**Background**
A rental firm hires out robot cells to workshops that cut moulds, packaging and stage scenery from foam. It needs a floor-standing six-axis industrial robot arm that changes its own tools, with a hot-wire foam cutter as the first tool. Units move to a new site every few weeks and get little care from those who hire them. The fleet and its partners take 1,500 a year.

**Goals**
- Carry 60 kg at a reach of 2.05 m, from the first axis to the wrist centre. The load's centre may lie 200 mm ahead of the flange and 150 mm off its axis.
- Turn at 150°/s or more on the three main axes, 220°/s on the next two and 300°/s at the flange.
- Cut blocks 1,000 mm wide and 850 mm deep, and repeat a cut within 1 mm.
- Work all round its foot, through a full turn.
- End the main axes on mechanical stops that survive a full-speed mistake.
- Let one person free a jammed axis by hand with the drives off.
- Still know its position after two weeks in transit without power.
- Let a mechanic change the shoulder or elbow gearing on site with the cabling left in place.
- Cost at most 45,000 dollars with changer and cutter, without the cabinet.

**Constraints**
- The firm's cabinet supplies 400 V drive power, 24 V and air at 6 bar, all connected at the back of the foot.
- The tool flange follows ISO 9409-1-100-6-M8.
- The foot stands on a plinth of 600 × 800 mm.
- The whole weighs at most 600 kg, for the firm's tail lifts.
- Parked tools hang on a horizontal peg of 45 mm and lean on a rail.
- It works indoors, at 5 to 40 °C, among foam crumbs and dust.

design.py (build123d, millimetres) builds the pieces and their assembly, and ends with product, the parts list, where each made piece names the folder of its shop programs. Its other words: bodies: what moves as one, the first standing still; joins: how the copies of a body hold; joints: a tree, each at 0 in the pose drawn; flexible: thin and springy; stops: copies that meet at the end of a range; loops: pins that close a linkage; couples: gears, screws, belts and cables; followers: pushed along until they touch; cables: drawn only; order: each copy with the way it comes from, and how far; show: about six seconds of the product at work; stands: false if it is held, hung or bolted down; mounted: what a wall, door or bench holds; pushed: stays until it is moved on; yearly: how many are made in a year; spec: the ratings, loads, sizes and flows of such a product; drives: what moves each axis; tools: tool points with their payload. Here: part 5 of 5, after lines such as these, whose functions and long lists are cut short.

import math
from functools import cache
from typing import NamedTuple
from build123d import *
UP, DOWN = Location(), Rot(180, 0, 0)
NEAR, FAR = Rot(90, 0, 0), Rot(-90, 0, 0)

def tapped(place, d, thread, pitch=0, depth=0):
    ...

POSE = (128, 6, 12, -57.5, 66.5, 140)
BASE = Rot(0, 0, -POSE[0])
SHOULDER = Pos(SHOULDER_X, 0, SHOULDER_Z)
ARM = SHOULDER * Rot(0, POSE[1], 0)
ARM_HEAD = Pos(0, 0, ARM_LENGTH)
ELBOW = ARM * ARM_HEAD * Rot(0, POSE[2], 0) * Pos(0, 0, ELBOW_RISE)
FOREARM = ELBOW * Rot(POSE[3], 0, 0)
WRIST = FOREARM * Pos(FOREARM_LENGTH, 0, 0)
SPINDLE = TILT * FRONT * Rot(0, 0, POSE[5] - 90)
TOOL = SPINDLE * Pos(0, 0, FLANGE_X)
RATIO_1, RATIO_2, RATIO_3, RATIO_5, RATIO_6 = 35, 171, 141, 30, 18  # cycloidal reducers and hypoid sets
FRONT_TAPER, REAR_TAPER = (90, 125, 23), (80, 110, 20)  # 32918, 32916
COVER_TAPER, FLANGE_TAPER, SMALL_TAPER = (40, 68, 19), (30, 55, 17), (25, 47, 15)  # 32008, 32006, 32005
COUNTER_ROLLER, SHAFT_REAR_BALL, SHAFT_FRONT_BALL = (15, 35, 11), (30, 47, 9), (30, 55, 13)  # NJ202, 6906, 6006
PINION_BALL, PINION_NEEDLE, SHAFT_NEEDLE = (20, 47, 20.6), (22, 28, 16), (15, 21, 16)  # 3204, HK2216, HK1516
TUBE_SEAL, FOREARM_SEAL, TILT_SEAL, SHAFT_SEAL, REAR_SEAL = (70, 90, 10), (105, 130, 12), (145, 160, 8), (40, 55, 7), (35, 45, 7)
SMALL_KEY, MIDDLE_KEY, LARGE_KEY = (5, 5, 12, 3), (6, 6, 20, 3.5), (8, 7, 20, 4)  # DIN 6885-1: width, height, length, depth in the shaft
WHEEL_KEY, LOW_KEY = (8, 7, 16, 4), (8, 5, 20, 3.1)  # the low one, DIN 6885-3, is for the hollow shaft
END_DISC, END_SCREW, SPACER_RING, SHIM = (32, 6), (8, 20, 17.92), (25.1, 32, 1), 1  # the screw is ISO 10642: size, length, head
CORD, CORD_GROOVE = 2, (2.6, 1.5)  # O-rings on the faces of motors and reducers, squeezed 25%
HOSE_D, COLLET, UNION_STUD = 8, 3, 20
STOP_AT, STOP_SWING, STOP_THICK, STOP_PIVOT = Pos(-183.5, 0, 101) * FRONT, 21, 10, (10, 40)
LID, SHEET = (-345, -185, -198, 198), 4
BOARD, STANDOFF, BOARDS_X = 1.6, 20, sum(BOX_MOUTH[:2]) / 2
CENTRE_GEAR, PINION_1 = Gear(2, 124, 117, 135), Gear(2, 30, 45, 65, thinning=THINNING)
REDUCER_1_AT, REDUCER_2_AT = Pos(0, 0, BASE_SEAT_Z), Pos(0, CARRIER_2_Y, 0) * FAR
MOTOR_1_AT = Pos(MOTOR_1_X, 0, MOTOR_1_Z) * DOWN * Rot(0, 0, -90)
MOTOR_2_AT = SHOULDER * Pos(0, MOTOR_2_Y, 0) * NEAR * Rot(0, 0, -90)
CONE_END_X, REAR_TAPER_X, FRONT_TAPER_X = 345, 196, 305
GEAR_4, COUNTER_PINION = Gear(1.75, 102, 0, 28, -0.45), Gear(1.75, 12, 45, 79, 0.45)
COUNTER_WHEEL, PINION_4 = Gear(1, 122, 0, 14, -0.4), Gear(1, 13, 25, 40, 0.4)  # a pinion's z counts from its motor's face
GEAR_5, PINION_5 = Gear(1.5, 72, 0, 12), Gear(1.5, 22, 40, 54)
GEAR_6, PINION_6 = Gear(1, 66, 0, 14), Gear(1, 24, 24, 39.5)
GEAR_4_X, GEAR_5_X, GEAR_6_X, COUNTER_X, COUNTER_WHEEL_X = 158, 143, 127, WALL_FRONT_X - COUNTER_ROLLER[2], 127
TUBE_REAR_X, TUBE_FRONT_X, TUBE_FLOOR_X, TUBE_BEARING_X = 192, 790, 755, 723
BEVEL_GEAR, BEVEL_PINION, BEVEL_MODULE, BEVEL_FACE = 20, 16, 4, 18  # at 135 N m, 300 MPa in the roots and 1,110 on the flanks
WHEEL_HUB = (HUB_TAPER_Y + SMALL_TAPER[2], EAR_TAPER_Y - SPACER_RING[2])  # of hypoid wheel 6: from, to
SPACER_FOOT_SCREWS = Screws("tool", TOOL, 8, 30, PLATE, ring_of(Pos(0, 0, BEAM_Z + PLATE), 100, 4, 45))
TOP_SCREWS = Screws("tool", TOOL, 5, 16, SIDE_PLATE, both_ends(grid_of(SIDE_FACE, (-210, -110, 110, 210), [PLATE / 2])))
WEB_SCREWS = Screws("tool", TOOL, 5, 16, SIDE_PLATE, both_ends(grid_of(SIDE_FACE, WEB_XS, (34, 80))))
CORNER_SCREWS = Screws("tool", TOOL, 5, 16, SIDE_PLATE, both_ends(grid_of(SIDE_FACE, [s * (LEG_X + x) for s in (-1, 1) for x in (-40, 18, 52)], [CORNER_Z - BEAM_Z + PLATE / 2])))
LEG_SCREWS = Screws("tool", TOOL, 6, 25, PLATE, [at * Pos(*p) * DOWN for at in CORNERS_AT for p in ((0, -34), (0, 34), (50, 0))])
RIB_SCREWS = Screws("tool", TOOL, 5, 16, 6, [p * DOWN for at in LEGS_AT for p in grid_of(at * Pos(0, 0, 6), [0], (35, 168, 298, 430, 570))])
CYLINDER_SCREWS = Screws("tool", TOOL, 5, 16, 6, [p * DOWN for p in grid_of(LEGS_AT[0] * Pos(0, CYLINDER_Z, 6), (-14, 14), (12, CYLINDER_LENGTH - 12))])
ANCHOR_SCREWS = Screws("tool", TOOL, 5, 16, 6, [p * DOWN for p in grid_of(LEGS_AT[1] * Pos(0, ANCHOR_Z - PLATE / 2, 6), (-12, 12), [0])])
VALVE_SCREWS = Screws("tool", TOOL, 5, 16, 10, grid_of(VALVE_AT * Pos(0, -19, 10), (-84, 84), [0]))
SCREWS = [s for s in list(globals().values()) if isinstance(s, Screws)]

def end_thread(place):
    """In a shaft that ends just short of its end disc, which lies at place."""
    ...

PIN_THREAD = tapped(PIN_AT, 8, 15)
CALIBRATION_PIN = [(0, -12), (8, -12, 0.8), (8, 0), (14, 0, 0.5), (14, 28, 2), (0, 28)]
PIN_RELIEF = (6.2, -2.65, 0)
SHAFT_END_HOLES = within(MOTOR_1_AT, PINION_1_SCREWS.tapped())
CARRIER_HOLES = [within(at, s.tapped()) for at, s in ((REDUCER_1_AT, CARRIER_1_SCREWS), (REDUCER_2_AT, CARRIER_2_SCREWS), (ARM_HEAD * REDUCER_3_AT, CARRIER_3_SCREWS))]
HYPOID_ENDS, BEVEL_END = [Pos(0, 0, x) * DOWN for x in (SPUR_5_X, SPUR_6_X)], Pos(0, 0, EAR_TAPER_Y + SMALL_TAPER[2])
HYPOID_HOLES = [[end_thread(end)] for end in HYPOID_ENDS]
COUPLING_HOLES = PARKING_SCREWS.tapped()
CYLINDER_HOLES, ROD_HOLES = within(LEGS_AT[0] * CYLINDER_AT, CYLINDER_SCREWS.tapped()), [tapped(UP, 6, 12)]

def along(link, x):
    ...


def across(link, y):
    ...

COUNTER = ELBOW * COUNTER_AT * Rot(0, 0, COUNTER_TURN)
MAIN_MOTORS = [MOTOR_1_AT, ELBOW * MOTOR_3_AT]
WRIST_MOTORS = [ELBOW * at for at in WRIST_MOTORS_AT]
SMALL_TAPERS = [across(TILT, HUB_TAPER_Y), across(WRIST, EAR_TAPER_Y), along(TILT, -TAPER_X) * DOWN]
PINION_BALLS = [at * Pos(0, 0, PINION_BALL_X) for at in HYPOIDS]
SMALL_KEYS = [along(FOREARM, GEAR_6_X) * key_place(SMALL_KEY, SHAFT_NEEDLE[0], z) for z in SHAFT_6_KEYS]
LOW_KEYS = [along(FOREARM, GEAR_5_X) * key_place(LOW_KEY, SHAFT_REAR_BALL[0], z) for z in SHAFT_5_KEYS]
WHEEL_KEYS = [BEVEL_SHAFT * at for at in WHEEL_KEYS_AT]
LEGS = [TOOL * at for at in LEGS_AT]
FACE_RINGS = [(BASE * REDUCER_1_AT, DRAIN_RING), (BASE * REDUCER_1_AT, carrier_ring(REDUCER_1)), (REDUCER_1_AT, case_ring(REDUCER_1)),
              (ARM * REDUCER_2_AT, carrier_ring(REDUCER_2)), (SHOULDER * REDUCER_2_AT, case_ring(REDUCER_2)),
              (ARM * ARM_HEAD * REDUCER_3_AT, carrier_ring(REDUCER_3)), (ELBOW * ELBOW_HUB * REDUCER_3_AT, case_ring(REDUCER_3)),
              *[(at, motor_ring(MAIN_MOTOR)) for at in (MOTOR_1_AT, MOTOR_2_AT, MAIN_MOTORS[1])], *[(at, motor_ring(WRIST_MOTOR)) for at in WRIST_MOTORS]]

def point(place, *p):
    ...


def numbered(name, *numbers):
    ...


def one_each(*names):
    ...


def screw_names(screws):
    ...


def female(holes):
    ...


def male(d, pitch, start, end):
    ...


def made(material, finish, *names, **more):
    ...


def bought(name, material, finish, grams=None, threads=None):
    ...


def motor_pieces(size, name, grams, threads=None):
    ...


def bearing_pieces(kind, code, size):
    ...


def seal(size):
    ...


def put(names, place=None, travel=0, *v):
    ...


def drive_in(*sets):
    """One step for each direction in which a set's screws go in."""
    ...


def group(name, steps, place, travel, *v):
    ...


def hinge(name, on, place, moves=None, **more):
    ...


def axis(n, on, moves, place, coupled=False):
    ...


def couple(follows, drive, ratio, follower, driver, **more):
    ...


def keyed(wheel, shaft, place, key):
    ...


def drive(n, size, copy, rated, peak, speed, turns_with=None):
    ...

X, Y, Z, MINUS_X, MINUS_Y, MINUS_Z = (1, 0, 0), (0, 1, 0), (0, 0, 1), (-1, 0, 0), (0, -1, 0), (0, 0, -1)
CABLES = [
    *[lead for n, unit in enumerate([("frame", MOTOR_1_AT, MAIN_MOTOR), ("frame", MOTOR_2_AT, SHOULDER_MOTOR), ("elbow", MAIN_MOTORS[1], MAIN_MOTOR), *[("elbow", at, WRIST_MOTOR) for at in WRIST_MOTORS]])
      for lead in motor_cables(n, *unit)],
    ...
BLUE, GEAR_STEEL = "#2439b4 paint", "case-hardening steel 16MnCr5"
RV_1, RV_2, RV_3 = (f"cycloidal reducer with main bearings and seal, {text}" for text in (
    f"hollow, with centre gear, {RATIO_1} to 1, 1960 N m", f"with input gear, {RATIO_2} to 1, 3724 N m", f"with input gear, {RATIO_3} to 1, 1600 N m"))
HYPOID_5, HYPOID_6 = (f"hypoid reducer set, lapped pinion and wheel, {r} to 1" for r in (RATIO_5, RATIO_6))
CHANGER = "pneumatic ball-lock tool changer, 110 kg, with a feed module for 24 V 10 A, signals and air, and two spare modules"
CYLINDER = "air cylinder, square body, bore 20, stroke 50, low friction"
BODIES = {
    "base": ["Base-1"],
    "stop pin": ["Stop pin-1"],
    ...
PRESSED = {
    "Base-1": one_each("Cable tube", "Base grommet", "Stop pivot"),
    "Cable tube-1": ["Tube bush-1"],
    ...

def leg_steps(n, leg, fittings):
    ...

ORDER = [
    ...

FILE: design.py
    *group("beam", [put("Beam top-1"), put(numbered("Beam web", 1, 2, 3), TOOL, 10), put("Beam side-1", TOOL, 10, *MINUS_Y), put(numbered("Corner plate", 1, 2), TOOL, 100, *Y), put("Beam side-2", TOOL, 10, *Y),
                    *drive_in(TOP_SCREWS, WEB_SCREWS, CORNER_SCREWS), put("Tension regulator-1", TOOL, 20, *Y), *drive_in(VALVE_SCREWS),
                    *leg_steps(1, "Tension leg", [drive_in(RIB_SCREWS)[0], put(one_each("Tension cylinder", "Tension rod"), LEGS[0], 70), *drive_in(CYLINDER_SCREWS)]),
                    *leg_steps(2, "Anchor leg", [drive_in(RIB_SCREWS)[1], put("Anchor block-1", LEGS[1], 70), *drive_in(ANCHOR_SCREWS)]), *drive_in(LEG_SCREWS),
                    {"put": ["Cutting wire-1"], "in_place": "threaded"}], TOOL, 20),
    *drive_in(SPACER_FOOT_SCREWS),
]

product = {
    "name": "Six-axis industrial arm, 60 kg at 2.05 m, with hot-wire bow",
    "yearly": 1500,
    "pieces": {
        **made("ductile iron", BLUE, "Base", "Lower arm", "Forearm tube", "Tilt housing"),
        **made("ductile iron", BLUE, "Frame", threads=female([PIN_THREAD])),
        **made("aluminium A356", BLUE, "Elbow housing", "Elbow cover", "Bearing cone", "Wrist fork", "Wrist cover"),
        # Play is set by sliding motors 4 to 6, and by picking the countershaft, graded by tooth thickness, for the measured centres.
        **made(GEAR_STEEL, "steel", "Pinion 1", "Pinion 4", "Pinion 5", "Pinion 6", "Countershaft", "Counter wheel", "Gear 4", "Gear 5",
               "Gear 6", "Driving spur 5", "Driving spur 6", "Driven spur 5", "Driven spur 6"),
        **made("steel C45", "steel", "Cable tube", "Shaft 5"),
        **made("hardened shaft steel", "ground steel", "Shaft 6"),
        **made("alloy steel 42CrMo4", BLUE, "Tool flange"),
        **made("steel C45", BLUE, "Calibration pin", threads=male(8, 1.25, PIN_RELIEF[1], CALIBRATION_PIN[0][1])),
        **made("mild steel S235", BLUE, "Base lid", "Connector plate", "Harness guide", "Shoulder bracket", "Elbow bracket"),
        **made("structural steel S355", BLUE, "Hose hanger"),
        **made("wear steel 450 HB", BLUE, "Stop pin"),
        **made("aluminium 6061-T6", BLUE, "Changer adapter", "Bow spacer", "Parking plate", "Parking eye", "Beam top", "Beam side", "Beam web",
               "Corner plate", "Tension leg", "Anchor leg", "Leg rib", "Anchor block"),
        **made("rubber NBR", "black rubber", "Lid gasket", "Plate gasket", "Cover gasket"),
        **made("FR4", "green plastic", "Measuring board", "Brake board"),
        **motor_pieces("Main", "AC servo motor 130, 400 V 4 kW, 14 N m, peak 42 N m, 5000 rpm, with shaft seal, 24 V brake and resolver", (3300, 5400, 3300, 60, 2200, 250, 7), female(SHAFT_END_HOLES)),
        **motor_pieces("Shoulder", "AC servo motor 130, 400 V 7 kW, 25 N m, peak 65 N m, 5000 rpm, with shaft seal, 24 V brake and resolver", (2400, 6500, 6200, 60, 3300, 300, 7), female(SHAFT_END_HOLES)),
        **motor_pieces("Wrist", "AC servo motor 80, 400 V 1 kW, 3.2 N m, peak 9.6 N m, 5000 rpm, shaft 25 bored 14 H6, front bearing for 1500 N, with shaft seal, 24 V brake and resolver", (780, 1150, 720, 45, 450, 110, 6)),
        "Reducer 1 carrier": bought(RV_1, "steel", "steel", 21000, female(CARRIER_HOLES[0])),
        "Reducer 1 case": bought(RV_1, "steel", BLUE, 17000),
        "Centre gear": bought(RV_1, "steel", "steel", 6000),
        "Reducer 2 carrier": bought(RV_2, "steel", "steel", 29000, female(CARRIER_HOLES[1])),
        "Reducer 2 case": bought(RV_2, "steel", BLUE, 14000),
        "Input gear 2": bought(RV_2, "steel", "steel", 750),
        "Reducer 3 carrier": bought(RV_3, "steel", "steel", 9500, female(CARRIER_HOLES[2])),
        "Reducer 3 case": bought(RV_3, "steel", BLUE, 4100),
        "Input gear 3": bought(RV_3, "steel", "steel", 830),
        # A gear maker cuts and laps the hypoid and bevel pairs to drawing; the hypoid teeth are not drawn
        "Hypoid pinion 5": bought(HYPOID_5, "steel", "steel", threads=female(HYPOID_HOLES[0])),
        "Hypoid wheel 5": bought(HYPOID_5, "steel", "steel"),
        "Hypoid pinion 6": bought(HYPOID_6, "steel", "steel", threads=female(HYPOID_HOLES[1])),
        "Hypoid wheel 6": bought(HYPOID_6, "steel", "steel"),
        "Bevel pinion": bought(f"bevel pinion shaft, module {BEVEL_MODULE}, {BEVEL_PINION} teeth, hardened and lapped", "steel", "steel", threads=female([end_thread(BEVEL_END)])),
        "Bevel gear": bought(f"bevel gear, module {BEVEL_MODULE}, {BEVEL_GEAR} teeth, hardened and lapped", "steel", "steel"),
        **{name: piece for code, size in (("32918", FRONT_TAPER), ("32916", REAR_TAPER), ("32008", COVER_TAPER), ("32006", FLANGE_TAPER), ("32005", SMALL_TAPER))
           for name, piece in bearing_pieces("taper roller", code, size).items()},
        **{name: piece for code, size in (("6906", SHAFT_REAR_BALL), ("6006", SHAFT_FRONT_BALL)) for name, piece in bearing_pieces("sealed 2RS ball", code, size).items()},
        **bearing_pieces("C3 cylindrical roller", "NJ202", COUNTER_ROLLER),
        **bearing_pieces("C3 double-row angular-contact ball", "3204", PINION_BALL),
        "Bearing HK1516": bought("drawn cup needle bearing HK1516-2RS, sealed, 15 x 21 x 16", "bearing steel", "steel"),
        "Bearing HK2216": bought("drawn cup needle bearing HK2216, 22 x 28 x 16", "bearing steel", "steel"),
        "Bearing BK1816": bought("drawn cup needle bearing with closed end BK1816, 18 x 24 x 16", "bearing steel", "steel"),
        "Thrust washer": bought("thrust washer 15 x 38 x 1.9", "bronze", "bronze"),  # picked by thickness for 0.2 of end float between the shafts
        "Bearing AXK7095": bought("axial needle cage AXK7095 with washer AS7095, 70 x 95 x 5", "bearing steel", "steel"),
        # Spacer rings and shims are picked by thickness, and so set the preload of the taper roller bearings, and contact and play of the hypoid and bevel pairs
        "Spacer ring": bought("ground spacer ring 25 x 32 x 1", "steel", "steel"),
        "Spindle spacer": bought("ground spacer ring 25 x 32 x 7", "steel", "steel"),
        "Spindle sleeve": bought("ground spacer sleeve 29 x 37 x 59", "steel", "steel"),
        "Shim 20": bought("shim ring 20 x 28 x 1, steel, DIN 988", "steel", "steel"),
        "Shim 40": bought("shim ring 40 x 50 x 1, steel, DIN 988", "steel", "steel"),
        "Shim 80": bought("shim ring 80 x 100 x 1, steel, DIN 988", "steel", "steel"),
        "Bore circlip": {**bought("bevelled bore circlip 47 x 1.75, groove 49.5 x 1.85", "spring steel", "blackened steel"), "flexible": True},  # its bevel wedges out the end play; drawn flat
        "End disc": bought("countersunk shaft end washer 8.4 x 32 x 6, hardened", "steel", "blackened steel"),
        "End screw": {"bought": f"ISO10642 M{END_SCREW[0]}x{END_SCREW[1]}"},
        "Tube seal": seal(TUBE_SEAL), "Forearm seal": seal(FOREARM_SEAL), "Tilt seal": seal(TILT_SEAL), "Shaft seal": seal(SHAFT_SEAL), "Rear seal": seal(REAR_SEAL),
        "Seal sleeve": bought("seal running sleeve 30 x 40 x 10, hardened and plunge-ground", "bearing steel", "ground steel"),
        "End cap": bought("sealing end cap 47 x 10, rubber-covered steel", "rubber NBR", BLUE),
        "Wrist O-ring": bought("O-ring 157 x 3, nbr, laid in a shaped groove", "rubber NBR", "black rubber"),
        **{f"O-ring {bore}": {"bought": f"ORING {bore}x{CORD}"} for _, (bore, _) in FACE_RINGS},
        "Key 5x5": bought("parallel key DIN 6885 A 5 x 5 x 12", "steel", "steel"),
        "Key 6x6": bought("parallel key DIN 6885 A 6 x 6 x 20", "steel", "steel"),
        "Key 8x5": bought("low parallel key DIN 6885-3 A 8 x 5 x 20", "steel", "steel"),
        "Key 8x7": bought("square-ended parallel key DIN 6885 B 8 x 7 x 16, steel C45", "steel", "steel"),
        "Washer M6": bought("large washer 6.4 x 25 x 2", "steel", "zinc steel"),
        "Washer M8": bought("large washer 8.4 x 30 x 3", "steel", "zinc steel"),
        "Spring pin": bought("coiled spring pin ISO 8748 4 x 24", "spring steel", "blackened steel"),
        "Dowel": {"bought": "ISO2338 8x24"},
        "Guide pin": {"bought": "ISO2338 6x40"},
        "Leg dowel": {"bought": "ISO2338 6x24"},
        "Stop pivot": {"bought": "ISO2338 10x40"},
        "Oil plug": bought("socket pipe plug DIN 906 M10x1", "steel", BLUE, threads=male(10, 1, 0, -8)),
        "Relief valve": bought("gearbox breather M10x1, opens at 0.3 bar", "brass", "brass", threads=male(10, 1, 0, -8)),
        "Damper": bought("block buffer 36 x 32 x 22, polyurethane 95 Shore A, with a slotted steel sleeve", "polyurethane", "#2439b4 plastic"),
        "Shoulder damper": bought("block buffer 36 x 44 x 29, polyurethane 95 Shore A, with a slotted steel sleeve", "polyurethane", "#2439b4 plastic"),
        "Cable grommet": bought("split multi-cable grommet for a hole of 46, with strain relief for ten cables", "rubber NBR", "black rubber"),
        "Harness clip": bought("rubber-lined cable clip 42", "steel", "zinc steel"),
        "Lead clamp": bought("rubber-lined twin hose clamp 7 and 8, with stud M6", "steel", BLUE, 25, male(6, 1, 0, -8)),
        "Tube bush": bought("edge bushing for a hole of 60, with rounded mouth", "PA6", "black plastic"),
        "Base grommet": bought("split multi-cable grommet for a slot of 66 x 44, with strain relief for fourteen cables", "rubber NBR", "black rubber"),
        "Earth terminal": bought("earth lug M6 for 4 mm2, crimped", "copper, tinned", "tin", 2),
        "Power connector": bought("heavy-duty connector, bulkhead housing 24 B, 18 poles 500 V 40 A, 12 poles 24 V 10 A and earth", "aluminium", BLUE, 380),
        "Round connector": bought("circular connector M23, 12 poles, 10 A, M16x1.5 thread", "brass", BLUE, 60, male(16, 1.5, 0, -10)),
        "Air union": bought("bulkhead union M16x1.5, 24 degree cone outside, push-in for hose 8 inside", "steel", BLUE, threads=male(16, 1.5, 0, -UNION_STUD)),
        "Angled connector": bought("circular connector M17, angled and swivelling, 8 poles, 10 A, M16x1.5 thread", "brass", BLUE, 60, male(16, 1.5, 0, -10)),
        "Air elbow": bought("swivelling bulkhead elbow M16x1.5, push-in for hose 8 at both ends", "steel", BLUE, threads=male(16, 1.5, 0, -10)),
        "Lock nut M16": bought("hex lock nut M16x1.5, 19 across flats, 2.8 high", "brass", "nickel", threads=female([tapped(DOWN, 16, 2.8, 1.5)])),
        "Lock nut M12": bought("hex lock nut M12x1, 15 across flats, 2.5 high", "brass", "nickel", threads=female([tapped(DOWN, 12, 2.5, 1)])),
        "Brake button": bought("sealed push button M12x1 with guard collar, normally open, 24 V 2 A", "stainless steel", "stainless steel", 14, male(12, 1, 0, -14)),
        "Standoff": bought("hexagon standoff M3 x 20, male and female", "brass", "brass", threads=male(3, 0.5, -STANDOFF, -STANDOFF - SHEET) + female([tapped(UP, 3, 7)])),
        "Battery pack": bought("primary lithium backup battery pack 3.6 V with fuse, protection diode and lead", "plastic", "black plastic", 110),
        "Changer master": bought(CHANGER, "aluminium", BLUE, 3900),
        "Changer tool plate": bought(CHANGER, "aluminium", BLUE, 2200, female(COUPLING_HOLES)),
        "Tension regulator": bought("precision air regulator block with shut-off and pressure switch, 0.1 to 2 bar", "aluminium", BLUE, 380),  # 2 bar on the rod's side pull the wire with 47 N
        "Tension cylinder": bought(CYLINDER, "aluminium", BLUE, 480, female(CYLINDER_HOLES)),
        "Tension rod": bought(CYLINDER, "stainless steel", "stainless steel", 100, female(ROD_HOLES)),
        "Wire clamp": bought("ceramic stand-off insulator M6 with wire clamp and terminal", "ceramic", BLUE, 30, male(6, 1, 0, -10)),
        "Wire guide": bought("ceramic wire guide 48 x 12, bore 6", "ceramic", BLUE, 70),
        "Cutting wire": {**bought("nickel-chromium resistance wire 0.8, 24 V 170 W", "steel", "blackened steel"), "flexible": True},
        **{f"Screw M{s.d}x{s.length}": {"bought": f"ISO4762 M{s.d}x{s.length}", "finish": BLUE} for s in SCREWS},
    },
    "bodies": {body: names + [name for s in SCREWS if s.body == body for name in screw_names(s)] for body, names in BODIES.items()},
    # The screwed faces of bearing cone and wrist cover carry flange sealant, and the five gearboxes are filled with oil through their plugs; neither is drawn
    "joins": [*[[piece, host, "press"] for host, pieces in PRESSED.items() for piece in pieces], *[["Cutting wire-1", clamp, "clamp"] for clamp in numbered("Wire clamp", 1, 2)]],
    # The ranges are the bare arm's; the controller keeps changer and bow off the forearm, the base and the floor.
    # Dampers end axes 2 and 3, and the tilting stop pin axis 1
    "joints": [
        axis(1, "base", "frame", Pos(0, 0, 200)),
        axis(2, "frame", "lower arm", across(SHOULDER, -50)),
        axis(3, "lower arm", "elbow", across(ARM * ARM_HEAD, -120)),
        axis(4, "elbow", "forearm", along(ELBOW, FRONT_TAPER_X), coupled=True),
        axis(5, "forearm", "tilt", WRIST * FAR, coupled=True),
        axis(6, "tilt", "tool", SPINDLE, coupled=True),
        hinge("stop pin", "base", BASE * STOP_AT * Pos(0, 0, STOP_THICK / 2), range=[-2 * STOP_SWING, 0]),
        hinge("centre gear", "frame", REDUCER_1_AT * Pos(0, 0, CENTRE_GEAR.z0)),
        hinge("rotor 1", "frame", MOTOR_1_AT * DOWN), hinge("rotor 2", "frame", MOTOR_2_AT * DOWN), hinge("rotor 3", "elbow", MAIN_MOTORS[1] * DOWN),
        hinge("countershaft", "elbow", COUNTER * Pos(0, 0, COUNTER_WHEEL_X)), hinge("rotor 4", "elbow", WRIST_MOTORS[0]),
        hinge("hypoid 5", "forearm", PINION_BALLS[0]), hinge("shaft 5", "forearm", along(FOREARM, TUBE_REAR_X)),
        hinge("gear 5", "elbow", along(FOREARM, GEAR_5_X + GEAR_5.z1 / 2)), hinge("rotor 5", "elbow", WRIST_MOTORS[1]),
        hinge("bevel shaft", "tilt", SMALL_TAPERS[0]), hinge("wheel 6", "forearm", across(WRIST, sum(WHEEL_HUB) / 2)),
        hinge("hypoid 6", "forearm", PINION_BALLS[1]), hinge("shaft 6", "forearm", along(FOREARM, GEAR_5_X)),
        hinge("gear 6", "elbow", along(FOREARM, GEAR_6_X + GEAR_6.z1 / 2)), hinge("rotor 6", "elbow", WRIST_MOTORS[2]),
    ],
    "stops": [{"joint": "stop pin", "at": at, "between": one_each("Stop pin", "Base")} for at in (-2 * STOP_SWING, 0)],
    "followers": [{"joint": "stop pin", "between": one_each("Stop pin", "Frame"), "pushed": True}],
    # The wrist is coupled: motor 5 also turns with axis 4, and motor 6 with axes 4 and 5, as three wheels mesh in one link and are keyed to a shaft that runs in the next
    "loops": [keyed("gear 5", "shaft 5", LOW_KEYS[0], LOW_KEY), keyed("wheel 6", "bevel shaft", WHEEL_KEYS[0], WHEEL_KEY), keyed("gear 6", "shaft 6", SMALL_KEYS[0], SMALL_KEY)],
    "couples": [
        couple("centre gear", "axis 1", -RATIO_1, "Centre gear", "Reducer 1 case", unit=True),
        couple("rotor 1", "centre gear", -CENTRE_GEAR.count / PINION_1.count, "Pinion 1", "Centre gear"),
        couple("rotor 2", "axis 2", RATIO_2, "Input gear 2", "Reducer 2 carrier", unit=True),
        couple("rotor 3", "axis 3", -RATIO_3, "Input gear 3", "Reducer 3 carrier", unit=True),
        couple("countershaft", "axis 4", -GEAR_4.count / COUNTER_PINION.count, "Countershaft", "Gear 4"),
        couple("rotor 4", "countershaft", -COUNTER_WHEEL.count / PINION_4.count, "Pinion 4", "Counter wheel"),
        couple("hypoid 5", "axis 5", RATIO_5, "Hypoid pinion 5", "Hypoid wheel 5", unit=True),
        couple("shaft 5", "hypoid 5", -1, "Driving spur 5", "Driven spur 5"),
        couple("rotor 5", "gear 5", -GEAR_5.count / PINION_5.count, "Pinion 5", "Gear 5"),
        couple("bevel shaft", "axis 6", BEVEL_GEAR / BEVEL_PINION, "Bevel pinion", "Bevel gear"),
        couple("hypoid 6", "wheel 6", RATIO_6, "Hypoid pinion 6", "Hypoid wheel 6", unit=True),
        couple("shaft 6", "hypoid 6", -1, "Driving spur 6", "Driven spur 6"),
        couple("rotor 6", "gear 6", -GEAR_6.count / PINION_6.count, "Pinion 6", "Gear 6"),
    ],
    # Whole ratios 145, 171, 141, 80, 98 and 62; at full speed the motors run at 3,330 to 4,990 rpm
    "drives": [drive(1, "Main", 1, 1700, 4900, 175), drive(2, "Shoulder", 1, 3700, 9300, 175), drive(3, "Main", 2, 1600, 4000, 175),
               drive(4, "Wrist", 1, 240, 600, 250), drive(5, "Wrist", 2, 240, 600, 250, "axis 4"), drive(6, "Wrist", 3, 135, 270, 360, "axis 4")],
    "tools": [{"on": "Tool flange-1", "at": point(TOOL), "payload_kg": 60}],
    "cables": CABLES,
    "order": ORDER,
    "show": [
        {"move": {"axis 1": 0, "axis 2": -8, "axis 3": -16, "axis 4": 0, "axis 5": -6, "axis 6": 0}, "seconds": 1},
        {"move": {"axis 1": 30, "axis 2": 14, "axis 3": -40, "axis 4": -POSE[3], "axis 5": -10, "axis 6": -50}, "seconds": 1.5},
        {"move": {"axis 1": -150, "axis 2": 0, "axis 3": -30, "axis 4": 90, "axis 5": -130, "axis 6": 20}, "seconds": 2},
        {"move": {f"axis {n}": 0 for n in range(1, 7)}, "seconds": 2},
    ],
    "stands": False,
    "mounted": ["Base-1"],
    "spec": {"grams": 472000, "volts": 400, "mates": [["Tool flange-1", "PCD 100"]]},
}
